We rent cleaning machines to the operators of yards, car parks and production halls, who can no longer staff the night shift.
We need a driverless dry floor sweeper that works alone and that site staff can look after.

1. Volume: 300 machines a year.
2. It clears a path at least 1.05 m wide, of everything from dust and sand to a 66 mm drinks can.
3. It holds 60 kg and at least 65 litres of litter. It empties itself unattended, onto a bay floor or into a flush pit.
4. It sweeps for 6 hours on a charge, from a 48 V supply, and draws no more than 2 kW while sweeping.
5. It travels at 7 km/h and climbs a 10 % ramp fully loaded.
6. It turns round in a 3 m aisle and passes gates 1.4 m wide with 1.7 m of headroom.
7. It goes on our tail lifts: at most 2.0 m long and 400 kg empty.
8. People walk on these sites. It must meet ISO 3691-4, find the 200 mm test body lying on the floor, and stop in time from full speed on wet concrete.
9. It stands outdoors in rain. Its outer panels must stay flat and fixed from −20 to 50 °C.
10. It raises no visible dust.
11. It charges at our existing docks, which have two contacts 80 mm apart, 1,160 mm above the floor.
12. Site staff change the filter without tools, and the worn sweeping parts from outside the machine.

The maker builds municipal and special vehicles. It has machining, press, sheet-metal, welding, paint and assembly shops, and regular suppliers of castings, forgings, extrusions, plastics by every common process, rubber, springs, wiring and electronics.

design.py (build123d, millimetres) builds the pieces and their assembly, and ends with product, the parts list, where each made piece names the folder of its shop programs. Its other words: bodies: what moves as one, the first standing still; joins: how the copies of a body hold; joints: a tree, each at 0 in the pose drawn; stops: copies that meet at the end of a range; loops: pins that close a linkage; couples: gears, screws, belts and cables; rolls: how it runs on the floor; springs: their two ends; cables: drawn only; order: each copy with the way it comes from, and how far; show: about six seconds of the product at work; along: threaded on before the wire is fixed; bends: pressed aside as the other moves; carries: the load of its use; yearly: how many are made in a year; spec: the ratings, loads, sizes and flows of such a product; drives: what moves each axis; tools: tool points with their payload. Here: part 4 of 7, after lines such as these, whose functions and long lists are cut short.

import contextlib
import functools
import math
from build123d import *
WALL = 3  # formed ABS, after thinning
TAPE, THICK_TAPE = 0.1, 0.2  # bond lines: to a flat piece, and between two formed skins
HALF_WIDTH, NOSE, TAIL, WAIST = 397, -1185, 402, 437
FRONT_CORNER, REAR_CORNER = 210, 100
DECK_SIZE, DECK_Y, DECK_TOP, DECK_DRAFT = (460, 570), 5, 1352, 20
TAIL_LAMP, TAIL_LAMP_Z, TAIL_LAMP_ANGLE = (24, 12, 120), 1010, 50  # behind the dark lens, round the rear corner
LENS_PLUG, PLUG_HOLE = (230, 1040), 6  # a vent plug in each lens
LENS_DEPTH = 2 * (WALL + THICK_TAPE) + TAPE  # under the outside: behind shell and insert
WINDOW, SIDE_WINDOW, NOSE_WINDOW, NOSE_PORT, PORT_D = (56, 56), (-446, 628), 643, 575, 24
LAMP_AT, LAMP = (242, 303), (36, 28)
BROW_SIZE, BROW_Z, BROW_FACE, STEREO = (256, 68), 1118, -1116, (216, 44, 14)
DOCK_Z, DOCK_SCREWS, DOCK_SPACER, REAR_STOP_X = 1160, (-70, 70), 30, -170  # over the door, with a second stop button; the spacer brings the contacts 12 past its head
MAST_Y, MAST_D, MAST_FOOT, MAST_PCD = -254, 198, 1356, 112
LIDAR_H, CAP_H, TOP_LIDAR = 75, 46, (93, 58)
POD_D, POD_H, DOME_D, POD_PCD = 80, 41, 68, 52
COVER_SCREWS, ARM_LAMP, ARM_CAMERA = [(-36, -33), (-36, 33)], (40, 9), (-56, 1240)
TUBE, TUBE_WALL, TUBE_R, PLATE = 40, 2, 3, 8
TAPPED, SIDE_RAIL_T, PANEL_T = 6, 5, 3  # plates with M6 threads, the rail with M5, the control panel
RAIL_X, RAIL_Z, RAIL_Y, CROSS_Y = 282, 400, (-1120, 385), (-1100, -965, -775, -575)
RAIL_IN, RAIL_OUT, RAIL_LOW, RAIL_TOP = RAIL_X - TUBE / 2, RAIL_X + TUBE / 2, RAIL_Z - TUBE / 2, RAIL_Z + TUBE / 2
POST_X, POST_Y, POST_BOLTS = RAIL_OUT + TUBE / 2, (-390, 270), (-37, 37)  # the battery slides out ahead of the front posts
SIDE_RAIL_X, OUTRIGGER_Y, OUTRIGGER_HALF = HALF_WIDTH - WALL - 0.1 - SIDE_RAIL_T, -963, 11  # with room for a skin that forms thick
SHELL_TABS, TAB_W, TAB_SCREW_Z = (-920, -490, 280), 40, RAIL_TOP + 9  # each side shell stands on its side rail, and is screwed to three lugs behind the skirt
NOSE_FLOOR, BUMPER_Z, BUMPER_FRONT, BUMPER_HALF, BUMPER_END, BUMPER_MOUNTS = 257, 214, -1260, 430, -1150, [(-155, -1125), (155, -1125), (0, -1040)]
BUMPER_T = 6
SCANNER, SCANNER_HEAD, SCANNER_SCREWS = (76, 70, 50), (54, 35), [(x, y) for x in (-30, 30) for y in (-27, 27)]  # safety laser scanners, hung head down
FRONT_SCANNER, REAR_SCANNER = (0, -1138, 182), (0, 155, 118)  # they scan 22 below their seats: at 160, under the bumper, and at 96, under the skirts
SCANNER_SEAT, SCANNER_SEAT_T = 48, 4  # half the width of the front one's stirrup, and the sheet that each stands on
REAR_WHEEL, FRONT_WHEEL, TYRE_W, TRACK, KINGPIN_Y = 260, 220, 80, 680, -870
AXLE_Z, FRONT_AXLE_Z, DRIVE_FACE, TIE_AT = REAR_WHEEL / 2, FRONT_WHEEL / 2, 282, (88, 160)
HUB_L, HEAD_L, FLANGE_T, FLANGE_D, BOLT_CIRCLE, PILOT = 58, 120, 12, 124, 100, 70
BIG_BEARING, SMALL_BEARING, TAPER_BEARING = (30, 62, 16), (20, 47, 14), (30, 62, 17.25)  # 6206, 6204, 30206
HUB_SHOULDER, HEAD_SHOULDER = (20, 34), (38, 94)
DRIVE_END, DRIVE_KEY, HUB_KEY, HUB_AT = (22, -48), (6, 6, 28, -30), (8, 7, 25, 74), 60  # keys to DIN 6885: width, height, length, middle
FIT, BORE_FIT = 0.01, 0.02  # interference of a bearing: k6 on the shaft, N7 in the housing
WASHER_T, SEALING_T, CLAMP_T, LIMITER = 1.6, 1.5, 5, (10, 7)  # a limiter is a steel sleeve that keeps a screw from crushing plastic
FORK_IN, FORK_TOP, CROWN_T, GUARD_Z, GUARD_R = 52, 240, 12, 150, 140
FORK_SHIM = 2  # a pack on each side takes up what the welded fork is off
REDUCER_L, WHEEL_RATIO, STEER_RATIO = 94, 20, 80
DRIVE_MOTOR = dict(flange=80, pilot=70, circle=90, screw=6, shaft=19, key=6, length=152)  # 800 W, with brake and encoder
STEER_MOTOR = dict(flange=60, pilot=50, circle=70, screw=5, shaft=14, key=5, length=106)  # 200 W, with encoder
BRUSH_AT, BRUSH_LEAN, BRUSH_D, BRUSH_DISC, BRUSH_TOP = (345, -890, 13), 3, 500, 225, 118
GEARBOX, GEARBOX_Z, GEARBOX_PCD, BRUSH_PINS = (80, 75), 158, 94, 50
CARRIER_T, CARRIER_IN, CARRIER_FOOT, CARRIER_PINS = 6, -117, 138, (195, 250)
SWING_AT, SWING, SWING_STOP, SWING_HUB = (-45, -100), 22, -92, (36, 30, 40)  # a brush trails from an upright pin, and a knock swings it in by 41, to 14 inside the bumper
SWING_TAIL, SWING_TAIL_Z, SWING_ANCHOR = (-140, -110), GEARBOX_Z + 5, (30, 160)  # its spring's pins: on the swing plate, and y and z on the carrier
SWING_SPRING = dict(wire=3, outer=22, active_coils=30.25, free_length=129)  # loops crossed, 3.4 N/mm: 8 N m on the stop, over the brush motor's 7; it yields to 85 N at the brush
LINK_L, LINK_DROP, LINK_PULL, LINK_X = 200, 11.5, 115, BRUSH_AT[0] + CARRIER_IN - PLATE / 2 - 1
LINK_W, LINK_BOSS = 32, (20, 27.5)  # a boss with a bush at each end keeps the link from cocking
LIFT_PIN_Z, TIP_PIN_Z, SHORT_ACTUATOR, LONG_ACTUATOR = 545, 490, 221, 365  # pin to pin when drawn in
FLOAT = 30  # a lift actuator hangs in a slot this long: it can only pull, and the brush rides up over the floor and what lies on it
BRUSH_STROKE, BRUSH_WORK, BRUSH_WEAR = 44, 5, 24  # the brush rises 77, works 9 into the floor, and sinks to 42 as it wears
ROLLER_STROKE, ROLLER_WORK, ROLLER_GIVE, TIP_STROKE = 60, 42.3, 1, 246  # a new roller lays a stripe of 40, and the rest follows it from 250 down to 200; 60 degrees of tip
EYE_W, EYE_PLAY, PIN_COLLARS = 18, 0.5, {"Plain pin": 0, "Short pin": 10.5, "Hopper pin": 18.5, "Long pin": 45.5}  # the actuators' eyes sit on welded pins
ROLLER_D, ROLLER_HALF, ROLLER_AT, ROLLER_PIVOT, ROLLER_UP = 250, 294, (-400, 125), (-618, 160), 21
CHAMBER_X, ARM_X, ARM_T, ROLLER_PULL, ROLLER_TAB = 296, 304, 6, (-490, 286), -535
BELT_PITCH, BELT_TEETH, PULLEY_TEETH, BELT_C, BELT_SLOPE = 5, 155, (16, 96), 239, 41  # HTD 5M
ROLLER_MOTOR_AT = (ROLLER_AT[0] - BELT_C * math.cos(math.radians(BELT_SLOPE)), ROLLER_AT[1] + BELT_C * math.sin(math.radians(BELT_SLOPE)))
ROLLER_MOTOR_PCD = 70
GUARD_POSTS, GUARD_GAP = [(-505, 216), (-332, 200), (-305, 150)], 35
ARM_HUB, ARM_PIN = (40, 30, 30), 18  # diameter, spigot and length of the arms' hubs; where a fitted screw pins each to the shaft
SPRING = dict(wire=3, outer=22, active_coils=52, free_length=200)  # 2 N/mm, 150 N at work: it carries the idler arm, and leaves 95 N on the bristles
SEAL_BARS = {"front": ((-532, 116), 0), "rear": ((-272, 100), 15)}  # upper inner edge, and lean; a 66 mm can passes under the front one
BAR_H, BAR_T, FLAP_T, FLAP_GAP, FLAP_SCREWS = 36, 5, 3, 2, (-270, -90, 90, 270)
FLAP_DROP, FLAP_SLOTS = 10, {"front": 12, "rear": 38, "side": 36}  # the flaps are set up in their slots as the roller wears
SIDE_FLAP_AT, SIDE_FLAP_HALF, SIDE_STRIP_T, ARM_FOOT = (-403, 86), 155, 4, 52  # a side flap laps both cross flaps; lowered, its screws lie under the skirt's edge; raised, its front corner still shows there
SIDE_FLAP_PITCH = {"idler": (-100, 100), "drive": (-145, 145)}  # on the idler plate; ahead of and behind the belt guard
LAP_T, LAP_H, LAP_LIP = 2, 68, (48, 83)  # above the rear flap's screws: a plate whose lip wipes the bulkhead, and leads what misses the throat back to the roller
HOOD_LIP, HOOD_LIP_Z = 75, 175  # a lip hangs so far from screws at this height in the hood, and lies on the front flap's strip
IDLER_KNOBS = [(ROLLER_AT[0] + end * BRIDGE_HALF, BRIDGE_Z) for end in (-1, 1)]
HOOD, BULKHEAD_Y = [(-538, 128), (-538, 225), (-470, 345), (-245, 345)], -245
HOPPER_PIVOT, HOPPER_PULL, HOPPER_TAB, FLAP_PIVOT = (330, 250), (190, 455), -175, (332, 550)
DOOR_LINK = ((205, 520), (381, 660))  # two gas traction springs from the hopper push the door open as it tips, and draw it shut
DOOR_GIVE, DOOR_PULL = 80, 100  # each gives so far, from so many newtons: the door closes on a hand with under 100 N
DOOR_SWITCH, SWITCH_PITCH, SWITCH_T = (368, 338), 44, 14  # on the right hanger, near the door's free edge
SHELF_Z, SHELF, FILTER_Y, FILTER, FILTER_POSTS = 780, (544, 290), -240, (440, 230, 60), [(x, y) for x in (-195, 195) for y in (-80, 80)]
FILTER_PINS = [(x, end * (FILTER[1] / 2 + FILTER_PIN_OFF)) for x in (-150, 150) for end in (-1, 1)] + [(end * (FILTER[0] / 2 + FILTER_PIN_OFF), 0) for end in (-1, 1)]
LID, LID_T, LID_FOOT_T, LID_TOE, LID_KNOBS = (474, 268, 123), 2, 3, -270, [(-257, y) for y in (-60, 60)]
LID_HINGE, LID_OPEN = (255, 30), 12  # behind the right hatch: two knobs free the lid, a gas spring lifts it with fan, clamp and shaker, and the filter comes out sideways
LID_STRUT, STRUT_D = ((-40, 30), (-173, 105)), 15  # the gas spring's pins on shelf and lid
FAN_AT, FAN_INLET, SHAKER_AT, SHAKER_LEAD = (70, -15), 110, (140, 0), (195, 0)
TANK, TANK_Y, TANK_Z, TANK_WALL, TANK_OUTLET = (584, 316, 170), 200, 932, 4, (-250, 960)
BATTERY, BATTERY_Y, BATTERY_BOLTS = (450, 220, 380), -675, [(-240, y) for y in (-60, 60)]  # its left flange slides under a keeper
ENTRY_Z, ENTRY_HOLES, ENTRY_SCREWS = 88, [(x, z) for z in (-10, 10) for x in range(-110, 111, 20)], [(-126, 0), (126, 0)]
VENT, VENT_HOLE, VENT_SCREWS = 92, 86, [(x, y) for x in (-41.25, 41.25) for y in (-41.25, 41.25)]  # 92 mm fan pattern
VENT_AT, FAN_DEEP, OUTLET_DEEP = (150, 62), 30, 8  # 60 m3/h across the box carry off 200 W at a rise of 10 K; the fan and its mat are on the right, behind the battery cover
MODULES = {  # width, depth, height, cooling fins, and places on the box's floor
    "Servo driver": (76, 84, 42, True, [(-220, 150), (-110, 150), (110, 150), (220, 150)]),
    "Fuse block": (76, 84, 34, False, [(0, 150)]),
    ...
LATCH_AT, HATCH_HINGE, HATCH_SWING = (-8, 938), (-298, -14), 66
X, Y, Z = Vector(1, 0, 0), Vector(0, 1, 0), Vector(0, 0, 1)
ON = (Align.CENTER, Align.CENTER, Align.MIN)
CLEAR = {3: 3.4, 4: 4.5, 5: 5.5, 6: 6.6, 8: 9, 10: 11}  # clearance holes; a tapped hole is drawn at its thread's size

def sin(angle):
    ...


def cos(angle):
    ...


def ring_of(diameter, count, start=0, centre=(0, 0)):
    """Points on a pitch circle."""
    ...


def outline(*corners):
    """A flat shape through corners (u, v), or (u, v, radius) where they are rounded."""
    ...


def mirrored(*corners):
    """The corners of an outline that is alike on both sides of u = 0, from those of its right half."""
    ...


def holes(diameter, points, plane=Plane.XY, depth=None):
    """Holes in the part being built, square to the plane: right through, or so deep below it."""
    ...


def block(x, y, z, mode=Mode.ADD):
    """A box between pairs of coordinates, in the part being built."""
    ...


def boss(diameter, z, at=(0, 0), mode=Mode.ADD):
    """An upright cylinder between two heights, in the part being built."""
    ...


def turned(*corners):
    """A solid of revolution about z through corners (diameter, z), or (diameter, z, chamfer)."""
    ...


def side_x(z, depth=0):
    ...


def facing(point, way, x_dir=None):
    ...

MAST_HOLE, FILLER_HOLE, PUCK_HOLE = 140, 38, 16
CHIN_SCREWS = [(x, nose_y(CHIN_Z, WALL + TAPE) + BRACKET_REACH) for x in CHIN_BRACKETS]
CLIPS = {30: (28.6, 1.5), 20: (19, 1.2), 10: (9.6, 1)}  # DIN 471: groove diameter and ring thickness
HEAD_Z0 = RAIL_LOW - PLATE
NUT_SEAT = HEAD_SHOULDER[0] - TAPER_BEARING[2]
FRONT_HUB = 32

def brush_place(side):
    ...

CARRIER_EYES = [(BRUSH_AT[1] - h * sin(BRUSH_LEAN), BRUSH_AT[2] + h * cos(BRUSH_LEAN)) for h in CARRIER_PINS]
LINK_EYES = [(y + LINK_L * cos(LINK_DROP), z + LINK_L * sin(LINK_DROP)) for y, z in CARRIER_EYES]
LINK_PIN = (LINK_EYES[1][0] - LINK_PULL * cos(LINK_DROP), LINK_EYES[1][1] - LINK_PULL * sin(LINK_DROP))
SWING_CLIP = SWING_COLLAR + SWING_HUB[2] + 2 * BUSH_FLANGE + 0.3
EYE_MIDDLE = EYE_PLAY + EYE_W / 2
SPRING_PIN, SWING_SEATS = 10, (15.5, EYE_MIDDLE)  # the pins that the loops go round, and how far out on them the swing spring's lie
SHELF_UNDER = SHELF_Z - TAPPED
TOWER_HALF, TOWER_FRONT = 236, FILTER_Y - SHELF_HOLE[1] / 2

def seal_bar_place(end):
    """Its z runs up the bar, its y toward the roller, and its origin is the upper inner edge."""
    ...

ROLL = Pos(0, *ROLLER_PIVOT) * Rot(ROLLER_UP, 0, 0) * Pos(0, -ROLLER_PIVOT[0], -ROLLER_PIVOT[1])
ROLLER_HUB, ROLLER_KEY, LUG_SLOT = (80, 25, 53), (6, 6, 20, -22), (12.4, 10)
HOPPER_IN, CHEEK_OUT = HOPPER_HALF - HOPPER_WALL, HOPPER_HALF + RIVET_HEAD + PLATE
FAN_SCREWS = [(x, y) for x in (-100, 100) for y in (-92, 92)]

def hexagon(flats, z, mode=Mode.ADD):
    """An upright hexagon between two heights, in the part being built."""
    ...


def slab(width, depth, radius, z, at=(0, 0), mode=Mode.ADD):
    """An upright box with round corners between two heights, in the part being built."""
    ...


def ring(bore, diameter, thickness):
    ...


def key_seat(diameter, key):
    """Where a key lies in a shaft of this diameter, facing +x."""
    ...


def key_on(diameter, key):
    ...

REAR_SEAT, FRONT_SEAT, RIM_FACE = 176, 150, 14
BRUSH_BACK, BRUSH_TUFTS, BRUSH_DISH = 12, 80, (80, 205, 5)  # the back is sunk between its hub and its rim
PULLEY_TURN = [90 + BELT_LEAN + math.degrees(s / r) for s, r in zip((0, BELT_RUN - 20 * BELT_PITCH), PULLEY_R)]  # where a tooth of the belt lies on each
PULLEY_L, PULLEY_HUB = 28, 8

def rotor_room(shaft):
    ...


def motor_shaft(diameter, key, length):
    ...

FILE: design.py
def make_roller_motor():
    with BuildPart() as case:
        add(turned((0, -170), (86, -170, 4), (86, 0, 1), (40, 0), (40, 3), (0, 3)))
        rotor_room(12)
        holes(6, ring_of(ROLLER_MOTOR_PCD, 4, 45), depth=12)
    return case.part


def make_roller_motor_shaft():
    return motor_shaft(12, 4, ARM_T + 1 + PULLEY_L)


BRUSH_MOTOR_TOP, BRUSH_HUB_L = 283, 28  # a flat motor, which swings in under the rail even when it is raised


def make_brush_gearbox():
    with BuildPart() as box:
        slab(GEARBOX[0], GEARBOX[0], 5, (GEARBOX_Z, GEARBOX_Z + GEARBOX[1]))
        boss(33.9, (GEARBOX_Z - 4, GEARBOX_Z))
        boss(20.2, (0, GEARBOX_Z + 40), mode=Mode.SUBTRACT)
        holes(6, ring_of(GEARBOX_PCD, 4, 45), Plane.XY.offset(GEARBOX_Z + 14), 14)
    return box.part


def make_brush_motor():
    return turned((0, GEARBOX_Z + GEARBOX[1]), (76, GEARBOX_Z + GEARBOX[1]), (76, BRUSH_MOTOR_TOP, 4), (0, BRUSH_MOTOR_TOP))


def make_brush_shaft():
    end, shoulder = BRUSH_TOP + 1, BRUSH_TOP + BRUSH_HUB_L
    with BuildPart() as shaft:
        add(turned((8, end), (14.98, end, 0.5), (14.98, shoulder), (20, shoulder), (20, GEARBOX_Z + 39.9), (0, GEARBOX_Z + 39.9), (0, end + 22), (8, end + 22)))
        add(key_on(15, (5, 5, 20, end + 13)))
    return shaft.part


ACTUATOR_MOTOR = 35


def actuator_housing(closed, motor, slot=0):
    """From its rear eye at the origin along z; the motor lies toward +y. A slotted eye runs on a bush."""
    half, wide, bore = (12, EYE_W - 3, 12.1) if slot else (10, EYE_W, 10.1)
    with BuildPart() as housing:
        extrude(Plane.YZ * outline(*mirrored((half, -half, half - 0.1), (half, slot + 14))), amount=wide / 2, both=True)
        slab(38, 38 + ACTUATOR_MOTOR, 18, (slot + 14, slot + 52), (0, ACTUATOR_MOTOR / 2))
        boss(30, (slot + 52, closed - 16))
        boss(36, (slot + 52, slot + 52 + motor), (0, ACTUATOR_MOTOR))
        boss(20.2, (slot + 56.5, closed), mode=Mode.SUBTRACT)
        holes(bore, [(0, 0), (0, slot)], Plane.YZ)
        if slot:
            block((-wide, wide), (-bore / 2, bore / 2), (0, slot), Mode.SUBTRACT)
    return housing.part


def actuator_rod(closed):
    with BuildPart() as rod:
        add(turned((0, 57 - closed), (20, 57 - closed), (20, 10, 2), (0, 10)))
        for side in (1, -1):
            block((side * EYE_W / 2, side * 11), (-11, 11), (-14, 11), Mode.SUBTRACT)
        holes(10.1, [(0, 0)], Plane.YZ)
    return rod.part


def make_lift_actuator():
    return actuator_housing(SHORT_ACTUATOR, 50, FLOAT)


def make_lift_actuator_rod():
    return actuator_rod(SHORT_ACTUATOR - FLOAT)


def make_tip_actuator():
    return actuator_housing(LONG_ACTUATOR, 70)


def make_tip_actuator_rod():
    return actuator_rod(LONG_ACTUATOR)


STRUT_ROD, STRUT_END, STRUT_PISTON = 6, 14, 8


def strut_eye():
    with Locations(Rot(0, 90, 0)):
        Cylinder(11, EYE_W)
    holes(10.1, [(0, 0)], Plane.YZ)


def strut_tube(diameter, length, travel):
    """A gas spring's tube, from its eye along z; its piston runs between the two heights of travel."""
    with BuildPart() as tube:
        boss(10, (0, STRUT_END))
        boss(diameter, (STRUT_END, length))
        boss(diameter - 3, (travel[0], travel[1] + STRUT_PISTON), mode=Mode.SUBTRACT)
        boss(STRUT_ROD + 0.1, (travel[1], length), mode=Mode.SUBTRACT)
        strut_eye()
    return tube.part


def strut_rod(diameter, length):
    """Its rod and piston, from the eye along -z."""
    with BuildPart() as rod:
        boss(STRUT_ROD, (-length, 0))
        boss(diameter - 3.1, (-length, STRUT_PISTON - length))
        strut_eye()
    return rod.part


DOOR_LINK_L, DOOR_LINK_D, DOOR_PISTON = math.dist(*DOOR_LINK), 19, 60


def make_door_link():
    return strut_tube(DOOR_LINK_D, 190, (DOOR_PISTON, DOOR_PISTON + DOOR_GIVE))


def make_door_link_rod():
    return strut_rod(DOOR_LINK_D, DOOR_LINK_L - DOOR_PISTON)


STRUT_SHUT, STRUT_PISTON_AT = math.dist(*LID_STRUT), 50
STRUT_OPEN = ((Vector(LID_STRUT[1]) - LID_HINGE).rotate(Axis.Z, -LID_OPEN) + LID_HINGE - LID_STRUT[0]).length


def make_lid_strut():
    return strut_tube(STRUT_D, 115, (STRUT_PISTON_AT - 8, STRUT_PISTON_AT + STRUT_OPEN - STRUT_SHUT))


def make_lid_strut_rod():
    return strut_rod(STRUT_D, STRUT_SHUT - STRUT_PISTON_AT)


# ---------------------------------------------------------------- dust, water and supply
def make_filter():
    long, wide, high = FILTER
    pleats = [(x + dx, z) for x in range(15 - long // 2, long // 2 - 15, 10) for dx, z in ((0, 4), (5, high - 6))] + [(long / 2 - 15, 4)]
    with BuildPart() as cartridge:
        slab(long, wide, 6, (0, high))
        slab(long - 30, wide - 30, 1, (0, high), mode=Mode.SUBTRACT)
        extrude(Plane.XZ * outline(*pleats, *[(x, z + 4) for x, z in reversed(pleats)]), amount=wide / 2 - 14, both=True)
    return cartridge.part


def make_shaker():
    with BuildPart() as shaker:
        slab(94, 36, 5, (0, 4))
        block((-16, 16), (-18, 18), (0, 20))
        with Locations(Pos(0, 0, 28) * Rot(90, 0, 0)):
            Cylinder(23, 110)
        holes(CLEAR[5], [(-40, 0), (40, 0)])
    return shaker.part


FAN_H = 74


def make_fan_housing():
    with BuildPart() as fan:
        slab(220, 204, 10, (0, 3))
        for wall, mode in ((0, Mode.ADD), (3, Mode.SUBTRACT)):
            boss(204 - 2 * wall, (3, FAN_H - wall), mode=mode)
            block((-135, 0), (wall - 80, -wall - 5), (3 + 2 * wall / 3, FAN_H - wall), mode)
        block((-135, -104), (-80, -5), (3, 5))
        with Locations(*[(-134, y, 4) for y in range(-67, -10, 10)]):  # the outlet's guard
            Box(2, 2, FAN_H - 6, align=ON)
        boss(96, (FAN_H, FAN_H + 58))
        boss(12.2, (0, FAN_H + 40), mode=Mode.SUBTRACT)
        holes(FAN_INLET, [(0, 0)], Plane.XY.offset(3), 3)
        holes(CLEAR[5], FAN_SCREWS, Plane.XY.offset(3), 3)
    return fan.part


def make_fan_impeller():
    with BuildPart() as impeller:
        boss(176, (FAN_H - 10, FAN_H - 7))
        boss(12, (FAN_H - 10, FAN_H + 39.9))
        add(Pos(0, 0, 7) * ring(FAN_INLET, 176, 2))
        with Locations((0, 0, 8)):
            with PolarLocations(70, 9):
                Box(38, 2, FAN_H - 17, rotation=(0, 0, 40), align=ON)
    return impeller.part


def make_grommet():
    return turned((8, -LID_T - 3), (11, -LID_T - 3), (13, -LID_T), (12, -LID_T), (12, 0), (16, 0), (16, 1.5, 0.8), (8, 1.5))


def make_vent_plug():
    neck, grip = PLUG_HOLE - 0.1, WALL + 0.3
    return turned((0, -grip - 3), (neck - 1, -grip - 3), (neck + 1, -grip), (neck, -grip), (neck, 0), (12, 0), (12, 2, 1), (0, 2))


def pipe_grommet(wall):
    """Its bore is 1 under the neck's 32."""
    return turned((31, -wall - 4), (FILLER_HOLE - 1, -wall - 4), (FILLER_HOLE + 1.5, -wall), (FILLER_HOLE, -wall), (FILLER_HOLE, 0), (45, 0), (45, 1.5, 0.8), (31, 1.5))


def make_tank_grommet():
    return pipe_grommet(TANK_WALL)


def make_roof_grommet():
    return pipe_grommet(WALL)


BATTERY_POLES = (-150, 150)

def make_battery():
    long, wide, high = BATTERY
    with BuildPart() as pack:
        slab(long, wide, 8, (0, high))
        slab(2 * RAIL_IN - 20, 160, 8, (0, 4))
        for x in BATTERY_POLES:
            boss(28, (high, high + 22), (x, 75))
        slab(130, 20, 3, (high, high + 12), (0, 75))  # sockets for CAN, switch, gauge and charging
        holes(CLEAR[6], BATTERY_BOLTS)
    return pack.part


PUMP_SCREWS, PUMP_BARBS = [(-62, -12), (62, -12)], [(-70, 42), (-80, 12), (-60, 12)]


def make_pump():
    with BuildPart() as pump:
        slab(140, 64, 6, (0, 4), (0, 10))
        with Locations(Pos(0, 24, 31) * Rot(0, 90, 0)):
            Cylinder(28, 150)
        block((-90, -45), (-4, 54), (3, 62))
        for barb in PUMP_BARBS:
            boss(7, (62, 80), barb)
        holes(CLEAR[4], PUMP_SCREWS)
    return pump.part


def make_nozzle():
    with BuildPart() as nozzle:
        add(turned((0.5, -14), (8, -14, 1), (10, -7), (10, 10), (7, 10), (7, 20, 0.8), (4, 20), (4, -10), (0.5, -10)))
        hexagon(14, (-7, 0))
        boss(4, (-8, 1), mode=Mode.SUBTRACT)
    return nozzle.part


def make_strainer():
    return turned((5, -45), (16, -45, 1), (16, 0), (24, 0), (24, 4), (7, 4), (7, 22, 0.5), (5, 22))


def make_filler_neck():
    return ring(27, 32, DECK_TOP + 12 - (TANK_Z + TANK[2] - 10))


def make_filler_cap():
    return turned((32, -10), (50, -10), (50, 10, 6), (0, 10), (0, 0), (32, 0))


def make_contact_edge():
    edge = lambda inset, end: outline(*mirrored((BUMPER_HALF - inset, BUMPER_FRONT + inset, 100 - inset), (BUMPER_HALF - inset, end)))
    with BuildPart() as profile:
        extrude(edge(0, BUMPER_END), amount=8, both=True)
        fillet([e for e in profile.edges() if abs(e.center().Z) > 7 and e.center().Y < BUMPER_END - 1], 3)
        extrude(edge(20, BUMPER_END + 5), amount=9, both=True, mode=Mode.SUBTRACT)
        extrude(edge(8, BUMPER_END + 5), amount=BUMPER_T / 2, both=True, mode=Mode.SUBTRACT)
    return profile.part


# ---------------------------------------------------------------- sensors, lamps and controls; z points out of the skin
def make_safety_scanner():
    """Its head hangs through the plate that it stands on."""
    (width, depth, height), (diameter, drop) = SCANNER, SCANNER_HEAD
    with BuildPart() as scanner:
        slab(width, depth, 6, (0, height))
        add(turned((0, -drop), (diameter - 6, -drop, 1.5), (diameter, -6), (diameter, 0), (0, 0)))
        holes(4, SCANNER_SCREWS, Plane.XY.offset(10), 10)
    return scanner.part


def make_tail_lamp():
    """Its face follows the inside of the lens, about z."""
    (width, depth, length), radius = TAIL_LAMP, REAR_CORNER - LENS_DEPTH - WALL - THICK_TAPE
    with BuildPart() as lamp:
        with BuildSketch():
            Circle(radius)
            with Locations((radius, 0)):
                Rectangle(2 * depth, width, mode=Mode.INTERSECT)
        extrude(amount=length / 2, both=True)
    return lamp.part


def make_pod():
    with BuildPart() as pod:
        add(turned((0, -POD_H), (POD_D, -POD_H, 1.5), (POD_D, 0, 1), (0, 0)))
        boss(12, (0, 3))
        holes(4, ring_of(POD_PCD, 3), depth=10)
    return pod.part


def make_pod_dome():
    with BuildPart() as dome:
        boss(DOME_D, (-POD_H - 4, -POD_H))
        with Locations((0, 0, -POD_H - 4)):
            Sphere(DOME_D / 2, arc_size2=0, align=(Align.CENTER, Align.CENTER, Align.MAX))
    return dome.part


def make_ring_lidar():
    with BuildPart() as lidar:
        add(turned((40, 0), (MAST_D, 0, 1), (MAST_D, 10), (MAST_D - 3, 11), (MAST_D - 3, LIDAR_H - 11), (MAST_D, LIDAR_H - 10), (MAST_D, LIDAR_H, 1), (40, LIDAR_H)))
        holes(CLEAR[6], ring_of(MAST_PCD, 3, 90))
    return lidar.part


def make_top_lidar():
    diameter, height = TOP_LIDAR
    with BuildPart() as lidar:
        add(turned((0, 0), (diameter, 0, 1), (diameter, height, 3), (0, height)))
        holes(4, ring_of(50, 3, 30), Plane.XY.offset(10), 10)
    return lidar.part


def make_antenna():
    with BuildPart() as puck:
        boss(135, (0, 22))
        fillet(puck.faces().sort_by(Axis.Z)[-1].edges(), 18)
        boss(PUCK_HOLE, (-14, 0))
    return puck.part


def make_stop_button():
    return turned((0, -47), (21, -47), (21, -13), (22, -13), (22, 0), (29.5, 0), (29.5, 11, 1), (16, 11), (16, 20), (0, 20))


def make_stop_button_head():
    return turned((0, 20), (24, 20), (30, 27), (30, 39, 3), (0, 39))


def make_stereo_camera():
    long, high, deep = STEREO
    with BuildPart() as camera:
        slab(long, high, 14, (0, deep))
        fillet(camera.faces().sort_by(Axis.Z)[0].edges(), 1.5)
        holes(22, [(x, 0) for x in (-78, -34, 34, 78)], Plane.XY.offset(deep), 1.5)
        holes(3, [(0, 0)], Plane.XY.offset(deep), 3)
    return camera.part


def make_range_sensor():
    with BuildPart() as sensor:
        slab(WINDOW[0] + 12, WINDOW[1] + 12, 8, (-26, 0))
        slab(WINDOW[0] - 1, WINDOW[1] - 1, 6, (0, 1.5))
        holes(16, [(-12, 0), (12, 0)], Plane.XY.offset(1.5), 1)
    return sensor.part


def camera(barrel, proud, body):
    with BuildPart() as part:
        slab(body, body, 4, (-16, 0))
        boss(barrel, (0, proud))
        holes(barrel / 2, [(0, 0)], Plane.XY.offset(proud), 1)
    return part.part


def make_nose_camera():
    return camera(PORT_D - 1, WALL, 34)


def make_arm_camera():
    return turned((0, -10), (21.9, -10), (21.9, 0, 0.5), (12, 0), (12, -1), (0, -1))


def make_arm_lamp():
    with BuildPart() as lamp:
        slab(ARM_LAMP[0] - 0.1, ARM_LAMP[1] - 0.1, 3, (-9, 0))
    return lamp.part


LAMP_TURN = math.degrees(math.asin((LAMP_AT[0] - HALF_WIDTH + FRONT_CORNER) / FRONT_CORNER))


def make_head_lamp():
    with BuildPart() as lamp:
        slab(LAMP[0] - 0.1, LAMP[1] - 0.1, 10, (-30, 10))
        split(bisect_by=Plane(origin=(0, 0, 0), z_dir=(sin(LAMP_TURN), 0, cos(LAMP_TURN))), keep=Keep.BOTTOM)
    return lamp.part


def make_speaker():
    with BuildPart() as speaker:
        add(turned((56, 0), (66, 0), (66, 8), (42, 20), (42, 33), (0, 33), (0, 14), (16, 14)))
        with BuildSketch():
            SlotCenterToCenter(84, 14)
            Circle(30, mode=Mode.SUBTRACT)
        extrude(amount=2)
        holes(CLEAR[4], ring_of(84, 2))
    return speaker.part


def make_dock_contacts():
    with BuildPart() as dock:
        slab(180, 56, 10, (0, 18))
        for x in (-40, 40):
            slab(56, 30, 4, (18, 21), (x, 0))
        holes(6, [(x, 0) for x in DOCK_SCREWS], Plane.XY.offset(12), 12)
    return dock.part


def panel_unit(*head):
    return turned((0, -40), (21, -40), (21, -14), (22, -14), (22, 0), *head)


def make_main_switch():
    with BuildPart() as switch:
        add(panel_unit((30, 0), (30, 14, 2), (0, 14)))
        slab(6, 26, 2, (14, 30))
    return switch.part


def make_tip_switch():
    return make_main_switch()


def make_reset_button():
    return panel_unit((30, 0), (30, 10, 2), (22, 10), (22, 12, 1), (0, 12))


def make_battery_gauge():
    return panel_unit((36, 0), (36, 12, 1), (0, 12))


def make_charge_socket():
    return panel_unit((32, 0), (32, 3), (26, 3), (26, 16), (20, 16), (20, 2), (0, 2))


STRIKE_T = 1
LATCH_L = side_x(LATCH_AT[1], WALL + TAPE + STRIKE_T) - RAIL_OUT - 0.3


def make_push_latch():
    return panel_unit((28, 0), (28, 4), (16, 4), (16, LATCH_L - 16), (10, LATCH_L - 16), (10, LATCH_L, 1), (0, LATCH_L))


def make_latch_strike():
    with BuildPart() as strike:
        slab(22, 22, 3, (-STRIKE_T, 0))
    return strike.part


def make_door_switch():
    with BuildPart() as switch:
        slab(20, SWITCH_PITCH + 20, 3, (0, SWITCH_T))
        holes(CLEAR[4], [(0, end * SWITCH_PITCH / 2) for end in (-1, 1)])
    return switch.part


def make_door_magnet():
    with BuildPart() as magnet:
        slab(34, 14, 3, (0, 10))
    return magnet.part


def make_module(name):
    width, depth, height, fins, _ = MODULES[name]
    with BuildPart() as module:
        slab(width + 22, 14, 3, (0, 2))
        slab(width, depth, 3, (0, height))
        if fins:
            with Locations((0, 0, height)):
                with GridLocations(12, 0, width // 12 - 1, 1):
                    Box(7, depth - 30, 12, mode=Mode.SUBTRACT)
        holes(CLEAR[3], [(side * (width / 2 + 6), 0) for side in (-1, 1)])
    return module.part


def vent(height):
    """A square frame with a filter mat behind its slats."""
    with BuildPart() as frame:
        slab(VENT, VENT, 4, (0, height))
        boss(VENT_HOLE, (0, height - 4), mode=Mode.SUBTRACT)
        with Locations((0, 0, height)):
            with GridLocations(0, 9, 1, 7):
                Box(60, 6, 10, mode=Mode.SUBTRACT)
    return frame.part


def make_box_fan():
    with BuildPart() as fan:
        add(vent(FAN_DEEP))
        boss(34, (4, FAN_DEEP - 3))
        holes(CLEAR[4], VENT_SCREWS)
    return fan.part


def make_outlet_filter():
    return vent(OUTLET_DEEP)


def make_entry_plate():
    with BuildPart() as plate:
        slab(264, 56, 6, (0, 5))
        holes(14, ENTRY_HOLES)
        holes(CLEAR[4], ENTRY_SCREWS)
    return plate.part


# ---------------------------------------------------------------- how it goes together; a move leads from a piece's place outward
PLACES, BODIES, JOINS, ORDER, JOINTS, LOOPS, COUPLES, DRIVES, STOPS, SPRINGS, BENDS = {}, {"frame": []}, [], [], [], [], [], [], [], [], []
BENCH = [ORDER]
HERE, OVER, SIDES = Location(), Rot(180, 0, 0), {"left": 1, "right": -1}


def up(location, distance=1):
    """A move along a place's own z."""
    return Plane(location).z_dir * distance


def listed(vector):
    return [round(value, 4) for value in vector]


def place(name, location, body="frame", **joins):
    PLACES.setdefault(name, []).append(location)
    copy = f"{name}-{len(PLACES[name])}"
    BODIES.setdefault(body, []).append(copy)
    for kind, others in joins.items():
        JOINS.extend([copy, other, kind] for other in ([others] if isinstance(others, str) else others))
    return copy


def put(copies, *moves, **words):
    step = {"put": copies, **words}
    if len(moves) == 1:
        step.update({"from": listed(moves[0].normalized()), "travel": round(moves[0].length, 1)})
    elif moves:
        step["path"] = [listed(move) for move in moves]
    BENCH[-1].append(step)


def fit(name, location, *moves, body="frame", **joins):
    copy = place(name, location, body, **joins)
    put([copy], *moves)
    return copy


def screws(name, location, points=((0, 0),), body="frame", travel=None, singly=False, **joins):
    """Screws, nuts or washers that come down their own axis onto a face."""
    copies = [place(name, location * Pos(*point), body, **joins) for point in points]
    for step in [[copy] for copy in copies] if singly else [copies]:
        put(step, up(location, travel or int(name.split("x")[-1]) + 2))


def screws_on_washers(name, location, points, body="frame"):
    """M6 screws that bear on plastic."""
    screws("Wide washer", location, points, body, 10)
    screws(name, location * Pos(0, 0, WASHER_T), points, body)


@contextlib.contextmanager
def group(name, *moves, **words):
    """What is built aside, and then goes in as one."""
    BENCH.append([])
    yield
    ORDER.append({"group": name, "steps": BENCH.pop()})
    put(["@" + name], *moves, **words)


# Keys are tapped into P9 seats, which are drawn size on size
# Screws and nuts that turn or shake and have no lock nut are set with medium threadlocker, which is no join here
def joint(name, on, at, axis, kind="hinge", **words):
    JOINTS.append({"name": name, "type": kind, "on": on, "moves": name, "at": listed(at), "axis": listed(axis), **words})


def drive(name, by, rated, peak, speed, brake=False):
    DRIVES.append({"joint": name, "by": by, "rated": rated, "peak": peak, "speed": speed, "brake": brake})


def bearing(name, location, shaft, housing, *moves):
    """shaft and housing: the body, and the copy that the ring is pressed with."""
    rings = [place(f"{name} {which} ring", location, body, **({"press": seat} if seat else {})) for which, (body, seat) in (("inner", shaft), ("outer", housing))]
    put(rings, *moves)
    return rings


def along_y(x, y, z):
    return facing((x, y, z), Y, -X)


def along_x(x, y, z):
    return facing((x, y, z), X, Y)


def flank(side, x):
    """An upright face at x on one side, looking outward; flank_points lays (y, z) on it."""
    return facing((side * x, 0, 0), X * side, Y * side)


def flank_points(side, points):
    return [(side * y, z) for y, z in points]


TAB_PINS, LATCHES = {}, {}


def weld_pin(name, plate, point, out, body="frame"):
    return fit(name, facing(point, out), 15 * out, body=body, weld=plate)


def eye_place(pin):
    """The middle of the eye that sits on this pin."""
    name, number = pin.split("-")
    return PLACES[name][int(number) - 1] * Pos(0, 0, PIN_COLLARS[name] + EYE_MIDDLE)


def beside_lid(point, end, gap=0):
    """A place (x, z over the shelf) so far off the filter lid's front or rear side, looking outward."""
    return facing((point[0], FILTER_Y + end * (LID[1] / 2 + gap), SHELF_Z + point[1]), end * Y)


def weld_chassis():
    rails = [fit("Rail", along_y(RAIL_X, RAIL_Y[0], RAIL_Z))]
    cross = [fit("Cross tube", along_x(-RAIL_IN, y, RAIL_Z), -50 * X, weld=rails[0]) for y in CROSS_Y]
    rails.append(fit("Rail", along_y(-RAIL_X, RAIL_Y[0], RAIL_Z), -50 * X, weld=cross))
    fit("Steering deck", Pos(0, KINGPIN_Y, HEAD_Z0), -30 * Z, weld=cross[1:3])
    nose = fit("Nose plate", HERE, 10 * Z, -120 * Y, weld=cross[0])
    screws("Chin seat", Pos(0, 0, RAIL_TOP + 4), CHIN_SCREWS, travel=20, weld=nose)
    fit("Battery tray", Pos(0, BATTERY_Y, RAIL_TOP), 30 * Z, weld=cross[2:])
    fit("Battery keeper", Pos(0, BATTERY_Y, 0), 60 * Z, weld=rails[0])
    plates, walls, dowelled = [], [], []
    for rail, side in zip(rails, SIDES.values()):
        out, hand = 40 * side * X, Rot(0, 0, 90 - 90 * side)
        plates.append(fit("Drive plate", Pos(side * (DRIVE_FACE - PLATE / 2), 0, 0), -30 * Z, weld=rail))
        walls.append(fit("Chamber wall", Pos(side * (CHAMBER_X + 2), 0, 0), -30 * Z, weld=rail))
        fit("Link hanger", Pos(side * (LINK_X + PLATE + 1), 0, 0), -50 * Z, weld=cross[2])
        fit("Hopper hanger", Pos(side * (RAIL_IN + PLATE / 2), 0, 0), -30 * Z, weld=rail)
        for unit, y, pin, way in (("brush", LINK_PIN[0], "Long pin", -side), ("roller", ROLLER_TAB, "Short pin", side)):
            wall = side * RAIL_X + way * TUBE / 2
            tab = fit("Actuator tab", Pos(wall + way * PLATE / 2, y, 0), 40 * way * X, weld=rail)
            TAB_PINS[unit, side] = weld_pin(pin, tab, (wall + way * PLATE, y, LIFT_PIN_Z), way * X)
        face = CHEEK_OUT + PIN_COLLARS["Hopper pin"]
        tab = fit("Tipper tab", Pos(side * (face - PLATE / 2), HOPPER_TAB, 0), 30 * Z, weld=rail)
        TAB_PINS["hopper", side] = weld_pin("Plain pin", tab, (side * face, HOPPER_TAB, TIP_PIN_Z), side * X)
        seats = [fit("Post seat", Pos(side * RAIL_OUT, y, RAIL_TOP) * hand, out, weld=rail) for y in POST_Y]
        for y, seat in zip(POST_Y, seats):
            fit("Seat gusset", Pos(side * RAIL_OUT, y, RAIL_TOP) * hand, -30 * Z, weld=[rail, seat])
        dowelled.append((seats[side < 0], (side * POST_X, POST_Y[side < 0])))
        seats.append(fit("Outrigger", Pos(0, 0, RAIL_TOP - PLATE / 2) * Rot(0, 90 - 90 * side, 0), out, weld=rail))
        bar = fit("Side rail", Pos(side * (SIDE_RAIL_X + SIDE_RAIL_T / 2), 0, 0), out, weld=seats)
        for y, on, turn in zip(SHELL_TABS, (bar, bar, seats[1]), (180, 180, 0)):  # the last stands on the post's seat
            fit("Shell lug", flank(side, SIDE_RAIL_X) * Pos(side * y, TAB_SCREW_Z) * Rot(0, 0, turn), 30 * Z, weld=on)
    ties = [fit("Tie tube", along_x(PLATE - DRIVE_FACE, end * TIE_AT[0], TIE_AT[1]), 80 * end * Y, weld=plates) for end in (1, -1)]
    fit("Scanner shelf", Pos(*REAR_SCANNER), 30 * Y, weld=ties[0])
    hood = fit("Hood", HERE, -300 * Z, weld=walls)
    bulkhead = fit("Bulkhead", HERE, 20 * Y, -700 * Z, weld=[*walls, *rails, hood])
    towers = [fit("Tower wall", Pos(side * (TOWER_HALF + 1), 0, 0), 420 * Z, weld=[bulkhead, hood]) for side in SIDES.values()]
    fit("Chute", HERE, 420 * Z, weld=[*towers, bulkhead, hood])
    slide = fit("Dust slide", HERE, 260 * Z, weld=[*towers, bulkhead])
    shelf = fit("Filter shelf", Pos(0, FILTER_Y, SHELF_Z), 30 * Z, weld=[*towers, bulkhead, slide])
    for end in (1, -1):
        fit("Lid lug", Pos(beside_lid(LID_HINGE, end, 1 + PLATE / 2).position), 30 * Z, weld=shelf)
    collar = PIN_COLLARS["Hopper pin"]
    lug = fit("Lid lug", Pos(beside_lid(LID_STRUT[0], -1, collar - PLATE / 2).position), 30 * Z, weld=shelf)
    TAB_PINS["lid"] = weld_pin("Plain pin", lug, beside_lid(LID_STRUT[0], -1, collar).position, -Y)
    screws("Dowel 6x20", Pos(0, FILTER_Y, SHELF_UNDER), FILTER_PINS, press=shelf)
    for rail, side in zip(rails, SIDES.values()):
        fit("Door buffer", along_y(side * RAIL_X, RAIL_Y[1], RAIL_Z), 20 * Y, press=rail)
    for seat, point in dowelled:  # the upper frame's feet are tacked to its posts while they stand on these
        screws("Dowel 8x20", Pos(*point, RAIL_TOP - PLATE), press=seat)


def gear_motor(kind, name, seat, motor, ratio, sockets=0):
    """A servo motor on its reducer, which turns the body of that name. sockets: how far the motor is turned on its flange."""
    face, rotor = seat * Pos(0, 0, -PLATE), name + " rotor"
    back = face * Pos(0, 0, -REDUCER_L)
    parts = [place(f"{kind} reducer {part}", face, body) for part, body in (("housing", "frame"), ("output", name), ("input", rotor))]
    put(parts)
    by = [place(f"{kind} motor", back * Rot(0, 0, sockets)), place(f"{kind} motor shaft", back, rotor)]
    put(by, up(back, -40))
    screws(f"Cap screw M{motor['screw']}x20", back * Pos(0, 0, -8) * OVER, ring_of(motor["circle"], 4, 45))
    joint(rotor, "frame", back.position, up(seat))
    COUPLES.append({"follows": rotor, "drive": name, "ratio": ratio, "between": [parts[2], parts[1]], "unit": True})
    return by


def fit_rear_wheel(name, side):
    seat, body = facing((side * DRIVE_FACE, 0, AXLE_Z), side * X, Z), f"{name} wheel"
    at, out, key_way = lambda z: seat * Pos(0, 0, z), side * X, 20 * Z
    with group(f"{name} drive", -10 * out, -200 * Z):
        by = gear_motor("Wheel", body, seat, DRIVE_MOTOR, WHEEL_RATIO, 90 * side)
    with group(f"{name} hub", 60 * out):
        housing = fit("Hub housing", seat)
        outer = bearing("Hub bearing", at(HUB_SHOULDER[1]), (body, None), ("frame", housing), 30 * out)
        axle = fit("Rear axle", seat, 115 * out, body=body, press=outer[0])  # a tube through the empty inner seat backs the ring
        bearing("Hub bearing", at(HUB_SHOULDER[0] - BIG_BEARING[2]), (body, axle), ("frame", housing), -75 * out)  # by both rings at once, with the axle's end on the anvil
        fit("Axle circlip", at(HUB_SHOULDER[0] - BIG_BEARING[2] - CLIPS[30][1]), -60 * out, body=body, snap=axle)
        fit("Shaft seal", at(HUB_L) * OVER, 45 * out, press=housing)
        fit("Drive key", seat * key_seat(DRIVE_END[0], DRIVE_KEY), key_way, body=body, press=axle)
    screws("Cap screw M10x35", at(FLANGE_T), ring_of(BOLT_CIRCLE, 4, 45))
    fit("Hub key", seat * key_seat(30, HUB_KEY), key_way, body=body, press=axle)
    fit("Wheel hub", at(HUB_AT), 35 * out, body=body)
    screws("Axle washer", at(HUB_AT + 30), body=body, travel=10)
    screws("Hexagon bolt M10x20", at(HUB_AT + 34), body=body)
    middle = TRACK / 2 - DRIVE_FACE
    rim = place("Rear rim", at(middle), body)
    put([rim, place("Rear tyre", at(middle), body, press=rim)], 35 * out)
    screws("Hexagon bolt M10x16", at(middle + RIM_FACE + 5), ring_of(BOLT_CIRCLE, 4, 45), body)
    joint(body, "frame", seat.position, out)
    drive(body, by, 45, 90, 990, brake=True)


def fit_steering():
    seat, body, wheel = facing((0, KINGPIN_Y, HEAD_Z0), -Z, X), "steering", "front wheel"
    at, axle_place = lambda z: seat * Pos(0, 0, z), along_x(0, KINGPIN_Y, FRONT_AXLE_Z)
    with group("steering drive", 40 * Z):
        by = gear_motor("Steering", body, seat, STEER_MOTOR, STEER_RATIO)
    with group("steering head", -70 * Z):
        crown = fit("Fork crown", Pos(0, KINGPIN_Y, FORK_TOP), body=body)
        pin = fit("Kingpin", seat, 20 * Z, body=body, weld=crown)
        legs = [fit("Fork leg", Pos(side * (FORK_IN + PLATE / 2), KINGPIN_Y, 0), -20 * Z, body=body, weld=crown) for side in SIDES.values()]
        fit("Wheel guard", Pos(0, KINGPIN_Y, GUARD_Z), -80 * Z, body=body, weld=legs)
        seal = fit("Shaft seal", at(HEAD_L) * OVER, 180 * Z)
        lower = bearing("Taper bearing", at(HEAD_SHOULDER[1]), (body, pin), ("frame", None), 170 * Z)
        housing = fit("Head housing", seat, 180 * Z, press=[seal, lower[1]])
        bearing("Taper bearing", at(HEAD_SHOULDER[0]) * OVER, (body, pin), ("frame", housing), 95 * Z)
        fit("Bearing nut", at(NUT_SEAT) * OVER, 75 * Z, body=body)
        fit("Drive key", seat * key_seat(DRIVE_END[0], DRIVE_KEY), 20 * X, body=body, press=pin)
    screws("Cap screw M10x35", at(FLANGE_T), ring_of(BOLT_CIRCLE, 4, 45), singly=True)
    with group("front wheel", -160 * Z):
        rim = place("Front rim", axle_place, wheel)
        put([rim, place("Front tyre", axle_place, wheel, press=rim)])
        axle = fit("Front axle", axle_place, 100 * X, body=body)
        for side in SIDES.values():
            end = facing((0, KINGPIN_Y, FRONT_AXLE_Z), side * X)
            bearing("Small bearing", end * Pos(0, 0, FRONT_HUB - SMALL_BEARING[2]), (body, axle), (wheel, rim), 40 * side * X)
            fit("Axle sleeve", end * Pos(0, 0, FRONT_HUB), 25 * side * X, body=body)
    for side in SIDES.values():
        end = facing((0, KINGPIN_Y, FRONT_AXLE_Z), side * X)
        fit("Fork shim", end * Pos(0, 0, FORK_IN - FORK_SHIM), -130 * Z, body=body)
        screws("Axle washer", end * Pos(0, 0, FORK_IN + PLATE), body=body, travel=10)
        screws("Hexagon bolt M10x30", end * Pos(0, 0, FORK_IN + PLATE + 4), body=body)
    joint(body, "frame", seat.position, -Z, range=[-90, 90])
    joint(wheel, body, axle_place.position, X)
    drive(body, by, 40, 120, 60)


def clip_eye(pin, way, body):
    fit("Pin circlip", eye_place(pin) * Pos(0, 0, EYE_W / 2 + EYE_PLAY + 0.05), 10 * way, body=body, snap=pin)


def fit_actuator(kind, name, travel, way, motor, pins, body, newtons, speed, floats=None):
    """pins: the copies that its rear eye and its rod's eye slide onto, against way; motor: the side that its motor lies on; floats: the stroke at which its brush works."""
    rear, rod = [eye_place(pin).position for pin in pins]
    line = (rod - rear).normalized()
    by = [place(kind, facing(rear, line, motor.cross(line)), name), place(kind + " rod", facing(rod, line, X), name + " rod")]
    put(by, 34 * way, 300 * Z)
    if floats:
        slot, slider = name.replace("actuator", "float"), name + " bush"
        bush = fit("Slot bush", eye_place(pins[0]), 25 * way, body=slider)
        joint(slider, "frame", rear, X)
        joint(slot, slider, rear, -line, "slide", moves=name, range=[0, FLOAT], holds_by="load", after={name + " rod": floats})
        STOPS.extend({"joint": slot, "at": end, "between": [by[0], bush]} for end in (0, FLOAT))
    else:
        joint(name, "frame", rear, X)
    for pin, on in zip(pins, ("frame", body)):
        clip_eye(pin, way, on)
    joint(name + " rod", name, rod, line, "slide", range=list(travel))
    LOOPS.append({"between": [name + " rod", body], "at": listed(rod), "axis": [1, 0, 0]})
    drive(name + " rod", by, newtons, 1.5 * newtons, speed, brake=True)


def weld_roller_frame(body):
    """Arms and bars are welded on one jig, with a mandrel through both hubs; gives the pin on each arm, and the bars."""
    arms, bars, pulls = [], [], {}
    for kind, side in (("Idler arm", 1), ("Drive arm", -1)):
        out = side * X
        arms.append(fit(kind, ROLL * Pos(side * (ARM_X + ARM_T / 2), 0, 0), *[30 * out] * (side < 0), body=body, weld=bars))
        fit("Arm hub", ROLL * facing((side * ARM_X, *ROLLER_PIVOT), out, Y), 15 * out, body=body, weld=arms[-1])
        pulls[side] = weld_pin("Short pin", arms[-1], (ROLL * Pos(side * (ARM_X + ARM_T), *ROLLER_PULL)).position, out, body)
        bars = bars or [fit("Seal bar", ROLL * seal_bar_place(end), -30 * X, body=body, weld=arms[0]) for end in SEAL_BARS]
    return pulls, bars


def fit_roller_bearing(kind, side, seat, body):
    out = side * X
    with group(f"{kind} bearing", -70 * out):
        housing = fit("Roller housing", ROLL * facing((side * ARM_X, *ROLLER_AT), -out, out.cross(Z)), body=body)
        hub = fit(f"{kind.title()} hub", seat, -70 * out, body="roller")
        bearing("Small bearing", seat, ("roller", hub), (body, housing), 55 * out)
        fit("Roller circlip", seat * Pos(0, 0, -CLIPS[20][1]), 40 * out, body="roller", snap=hub)
    screws("Cap screw M6x20", ROLL * flank(side, ARM_X + ARM_T), flank_points(side, ring_of(60, 3, 90, ROLLER_AT)), body)
    return hub


def fit_side_flap(kind, side, body):
    flap = ROLL * flank(side, ARM_X + ARM_T) * Pos(*flank_points(side, [SIDE_FLAP_AT])[0])
    fit("Side flap", flap, up(flap, 10), body=body)
    fit("Short strip", flap * Pos(0, 0, FLAP_T), up(flap, 10), body=body)
    screws("Button screw M5x12", flap * Pos(0, 0, FLAP_T + SIDE_STRIP_T), [(u, 0) for u in SIDE_FLAP_PITCH[kind]], body)


def fit_cross_flap(name, face, body="frame"):
    return [fit(piece, face * Pos(0, 0, z), up(face, 10), body=body) for piece, z in ((name, 0), ("Long strip", FLAP_T))]


def fit_roller():
    arms, face, row = "roller lift", ARM_X + ARM_T, [(x, 0) for x in FLAP_SCREWS]
    belt = ROLL * facing((-face - 1, *ROLLER_MOTOR_AT), -X, (0, cos(BELT_SLOPE), -sin(BELT_SLOPE)))
    small, big = belt * Rot(0, 0, PULLEY_TURN[0]), belt * Pos(BELT_C, 0, 0) * Rot(0, 0, PULLEY_TURN[1])
    axle = lambda side, x: facing(big.position + X * (side * x - big.position.X), -side * X, Plane(big).x_dir)
    for k, side in enumerate(SIDES.values()):
        fit("Pivot bush", facing((side * (CHAMBER_X + 4), *ROLLER_PIVOT), side * X), 20 * side * X, press=f"Chamber wall-{k + 1}")
    hood = facing((0, HOOD[0][0] - 2, HOOD_LIP_Z), -Y, X)
    hood_lip, _ = fit_cross_flap("Hood lip", hood)
    screws("Button screw M5x16", hood * Pos(0, 0, -2) * OVER, row)
    screws("Lock nut M5", hood * Pos(0, 0, FLAP_T + 2), row, travel=15)
    with group("roller frame", -330 * Z):
        pulls, bars = weld_roller_frame(arms)
        front, rear = [ROLL * seal_bar_place(end) * facing((0, -BAR_T, -FLAP_DROP), -Y, X) for end in SEAL_BARS]
        BENDS.extend([hood_lip, piece] for piece in (bars[0], *fit_cross_flap("Front flap", front, arms)))
        screws("Button screw M5x10", front * Pos(0, 0, FLAP_T + 2), row, arms)
        lap = fit("Lap plate", rear, up(rear, 10), body=arms)
        fit("Lap lip", rear * Pos(0, 0, LAP_T), up(rear, 10), body=arms, glue=lap)
        fit_cross_flap("Rear flap", rear * Pos(0, 0, LAP_T), arms)
        screws("Button screw M5x12", rear * Pos(0, 0, LAP_T + FLAP_T + 2), row, arms)
        hub = fit_roller_bearing("drive", -1, axle(-1, ARM_X), arms)
        fit_side_flap("drive", -1, arms)
        fit("Roller brush", axle(1, 0), 620 * X, body="roller")
        with group("idler plate", 60 * X):
            plate = fit("Idler plate", ROLL * Pos(ARM_X + ARM_T / 2, 0, 0), body=arms)
            fit("Idler bridge", ROLL * Pos(face + ARM_T / 2, 0, 0), 20 * X, body=arms, weld=plate)
            fit_roller_bearing("idler", 1, axle(1, ARM_X), arms)
            fit_side_flap("idler", 1, arms)
        screws("Star knob", ROLL * flank(1, face + ARM_T), IDLER_KNOBS, arms, 15)
    fit("Pivot shaft", ROLL * along_x(0, *ROLLER_PIVOT), 680 * X, body=arms)
    for side in SIDES.values():
        under = ROLL * Pos(side * (ARM_X + ARM_PIN), *ROLLER_PIVOT) * Pos(0, 0, -ARM_HUB[0] / 2)
        screws("Fitted screw", under, body=arms, travel=55)
        screws("Lock nut M6", under * OVER, body=arms, travel=15)
    motor = Pos(ARM_T + 1, 0, 0)
    by = [place("Roller motor", motor * belt, arms), place("Roller motor shaft", motor * small, "roller rotor")]
    put(by, 200 * X, -55 * Y, -330 * Z)
    screws("Cap screw M6x16", Pos(1, 0, 0) * belt, ring_of(ROLLER_MOTOR_PCD, 4, 45), arms)
    fit("Roller key", axle(-1, ARM_X) * key_seat(20, ROLLER_KEY), Plane(big).x_dir * 15, body="roller", press=hub)
    with group("belt", -40 * X, -330 * Z):
        pulleys = [fit("Roller pulley", big, body="roller"), place("Motor pulley", small, "roller rotor")]
        put(pulleys[1:], -30 * X)
        screws("Set screw M5x10", big * facing((0, 10 + FIT + 10, PULLEY_HUB / 2), Y), body="roller", travel=170)
        screws("Set screw M4x5", small * facing((0, 5.99 + 5, PULLEY_HUB / 2), Y), body="roller rotor")
        band = place("Timing belt", belt * Pos(0, 0, (PULLEY_L + PULLEY_HUB) / 2), arms)
        BENCH[-1].append({"put": [band], "in_place": "wound"})  # an endless belt that is laid round the pulleys
    outside, posts = ROLL * flank(-1, face), flank_points(-1, GUARD_POSTS)
    screws("Guard pillar", outside, posts, arms, 45)
    fit("Belt guard", ROLL * Pos(-face, 0, 0), -32 * X, -330 * Z, body=arms)
    screws_on_washers("Button screw M6x12", outside * Pos(0, 0, GUARD_GAP + WALL), posts, arms)
    joint(arms, "frame", (0, *ROLLER_PIVOT), X)
    joint("roller", arms, big.position, -X)
    joint("roller rotor", arms, small.position, -X)
    COUPLES.append({"follows": "roller rotor", "drive": "roller", "between": pulleys[::-1], "belt": band})
    drive("roller", by, 13, 26, 3000)
    fit_actuator("Lift actuator", "roller actuator", (0, ROLLER_STROKE), -X, Y, (TAB_PINS["roller", -1], pulls[-1]), arms, 1000, 10, ROLLER_WORK)
    hook_spring("Balance spring", SPRING, (TAB_PINS["roller", 1], pulls[1]), ("frame", arms), 34 * X, 300 * Z)


def hook_spring(name, sizes, pins, bodies, *moves, seats=(EYE_MIDDLE, EYE_MIDDLE)):
    """A tension spring whose loops go round the pins on two bodies."""
    start, end = [(eye_place(pin) * Pos(0, 0, seat - EYE_MIDDLE)).position for pin, seat in zip(pins, seats)]
    beyond = (end - start).normalized() * (SPRING_PIN + sizes["wire"]) / 2
    spring = fit(name, facing(start - beyond, beyond, up(eye_place(pins[0])).cross(beyond)), *moves, body=bodies[0])
    for pin, on in zip(pins, bodies):
        clip_eye(pin, up(eye_place(pin)), on)
    SPRINGS.append({"copy": spring, "from": [bodies[0], listed(start - beyond)], "to": [bodies[1], listed(end + beyond)]})

def fit_swing(name, side):
    here, carrier, swing = brush_place(side), f"{name} carrier", f"{name} swing"
    at, low = lambda x, y, z: here * Pos(x, side * y, z), GEARBOX_Z - CARRIER_T
    root = at(*SWING_AT, CARRIER_FOOT + CARRIER_T)
    angle = fit(f"{name.title()} carrier", here, body=carrier)
    pin = fit("Swing pin", root, up(here, 15), body=carrier, weld=angle)
    anchor = weld_pin("Plain pin", angle, at(CARRIER_IN, *SWING_ANCHOR).position, -side * X, carrier)
    with group(swing, up(here, 130)):
        plate = fit("Swing plate", at(0, 0, low + CARRIER_T / 2) * Rot(90 - 90 * side, 0, 0), body=swing)
        hub = fit("Swing hub", at(*SWING_AT, low), up(here, 15), body=swing, weld=plate)
        tail = weld_pin("Plain pin", plate, at(*SWING_TAIL, SWING_TAIL_Z).position, up(here), swing)
        for seat in (at(*SWING_AT, low) * OVER, at(*SWING_AT, low + SWING_HUB[2])):
            fit("Pivot bush", seat, up(seat, 20), body=swing, press=hub)
    fit("Roller circlip", root * Pos(0, 0, SWING_CLIP + 0.05), up(here, 15), body=carrier, snap=pin)
    hook_spring("Swing spring", SWING_SPRING, (anchor, tail), (carrier, swing), up(here, 30), seats=SWING_SEATS)
    joint(swing, carrier, root.position, up(here, side), range=[0, SWING])
    STOPS.extend({"joint": swing, "at": end, "between": [plate, angle]} for end in (0, SWING))


def fit_brush_unit(name, side):
    here, out, carrier, swing, brush = brush_place(side), side * X, f"{name} carrier", f"{name} swing", f"{name} brush"
    at, links = lambda z: here * Pos(0, 0, z), [f"{name} lower link", f"{name} upper link"]
    pin = lambda eye, x: facing((side * x, *eye), -out)
    with group(f"{name} brush head", -330 * Z):
        fit_swing(name, side)
        by = [place("Brush motor", here, swing), place("Brush shaft", here, brush)]
        put([place("Brush gearbox", here, swing), *by], up(here, 45))
        screws("Cap screw M6x16", at(GEARBOX_Z - CARRIER_T) * OVER, ring_of(GEARBOX_PCD, 4, 45), swing)
        hub = fit("Brush hub", at(BRUSH_TOP), up(here, -35), body=brush)
        screws("Dowel 6x20", at(BRUSH_TOP + 8) * OVER, ring_of(BRUSH_PINS, 2, 90), brush, press=hub)
        screws("Set screw M5x6", at(BRUSH_TOP + 18) * facing((0, 7.49 + 6, 0), Y), body=brush)
    for body, eye, tip in zip(links, LINK_EYES, CARRIER_EYES):
        with group(body, -42 * out, -330 * Z):
            link = fit("Brush link", Pos(side * LINK_X, *eye) * Rot(LINK_DROP, 0, 0), body=body)
            if body == links[1]:
                pull = weld_pin("Short pin", link, (side * (LINK_X - PLATE / 2), *LINK_PIN), -out, body)
            for point in (eye, tip):
                seat = pin(point, LINK_X + PLATE / 2)
                sleeve = fit("Link boss", seat, -15 * out, body=body, weld=link)
                fit("Flanged bush", seat * OVER, 15 * out, body=body, press=sleeve)
                fit("Flanged bush", seat * Pos(0, 0, LINK_BOSS[1]), -15 * out, body=body, press=sleeve)
        fit("Shoulder screw 10x30", pin(eye, LINK_X + PLATE / 2 + 1), -50 * out)
        fit("Thin nut M8", facing((side * (LINK_X + 3 * PLATE / 2 + 1), *eye), out), 5 * out, -60 * Y)
        fit("Nut M8", facing((side * (LINK_X + PLATE / 2 + 1 + CARRIER_T), *tip), out), -60 * Y, body=carrier)
        fit("Shoulder screw 10x30", pin(tip, LINK_X + PLATE / 2 + 1), -50 * out, body=carrier)
        joint(body, "frame", (side * LINK_X, *eye), -X)
    joint(carrier, links[1], (side * LINK_X, *CARRIER_EYES[1]), X)
    LOOPS.append({"between": [links[0], carrier], "at": listed((side * LINK_X, *CARRIER_EYES[0])), "axis": [1, 0, 0]})
    joint(brush, swing, here.position, up(here, -side))
    drive(brush, by, 7, 14, 564)
    fit_actuator("Lift actuator", f"{name} actuator", (-BRUSH_STROKE, BRUSH_WEAR), -out, -Y, (TAB_PINS["brush", side], pull), links[1], 1000, 10, BRUSH_WORK)


def fit_side_brush(name, side):
    here, body = brush_place(side), f"{name} brush"
    fit("Side brush", here, up(here, -20), body=body)
    screws("Thumb screw", here * Pos(0, 0, BRUSH_TOP - BRUSH_BACK) * OVER, body=body, travel=32)


def fit_scanner(point):
    fit("Safety scanner", Pos(*point), 45 * Z, 300 * Y)
    screws("Cap screw M4x10", Pos(*point) * Pos(0, 0, -SCANNER_SEAT_T) * OVER, SCANNER_SCREWS)
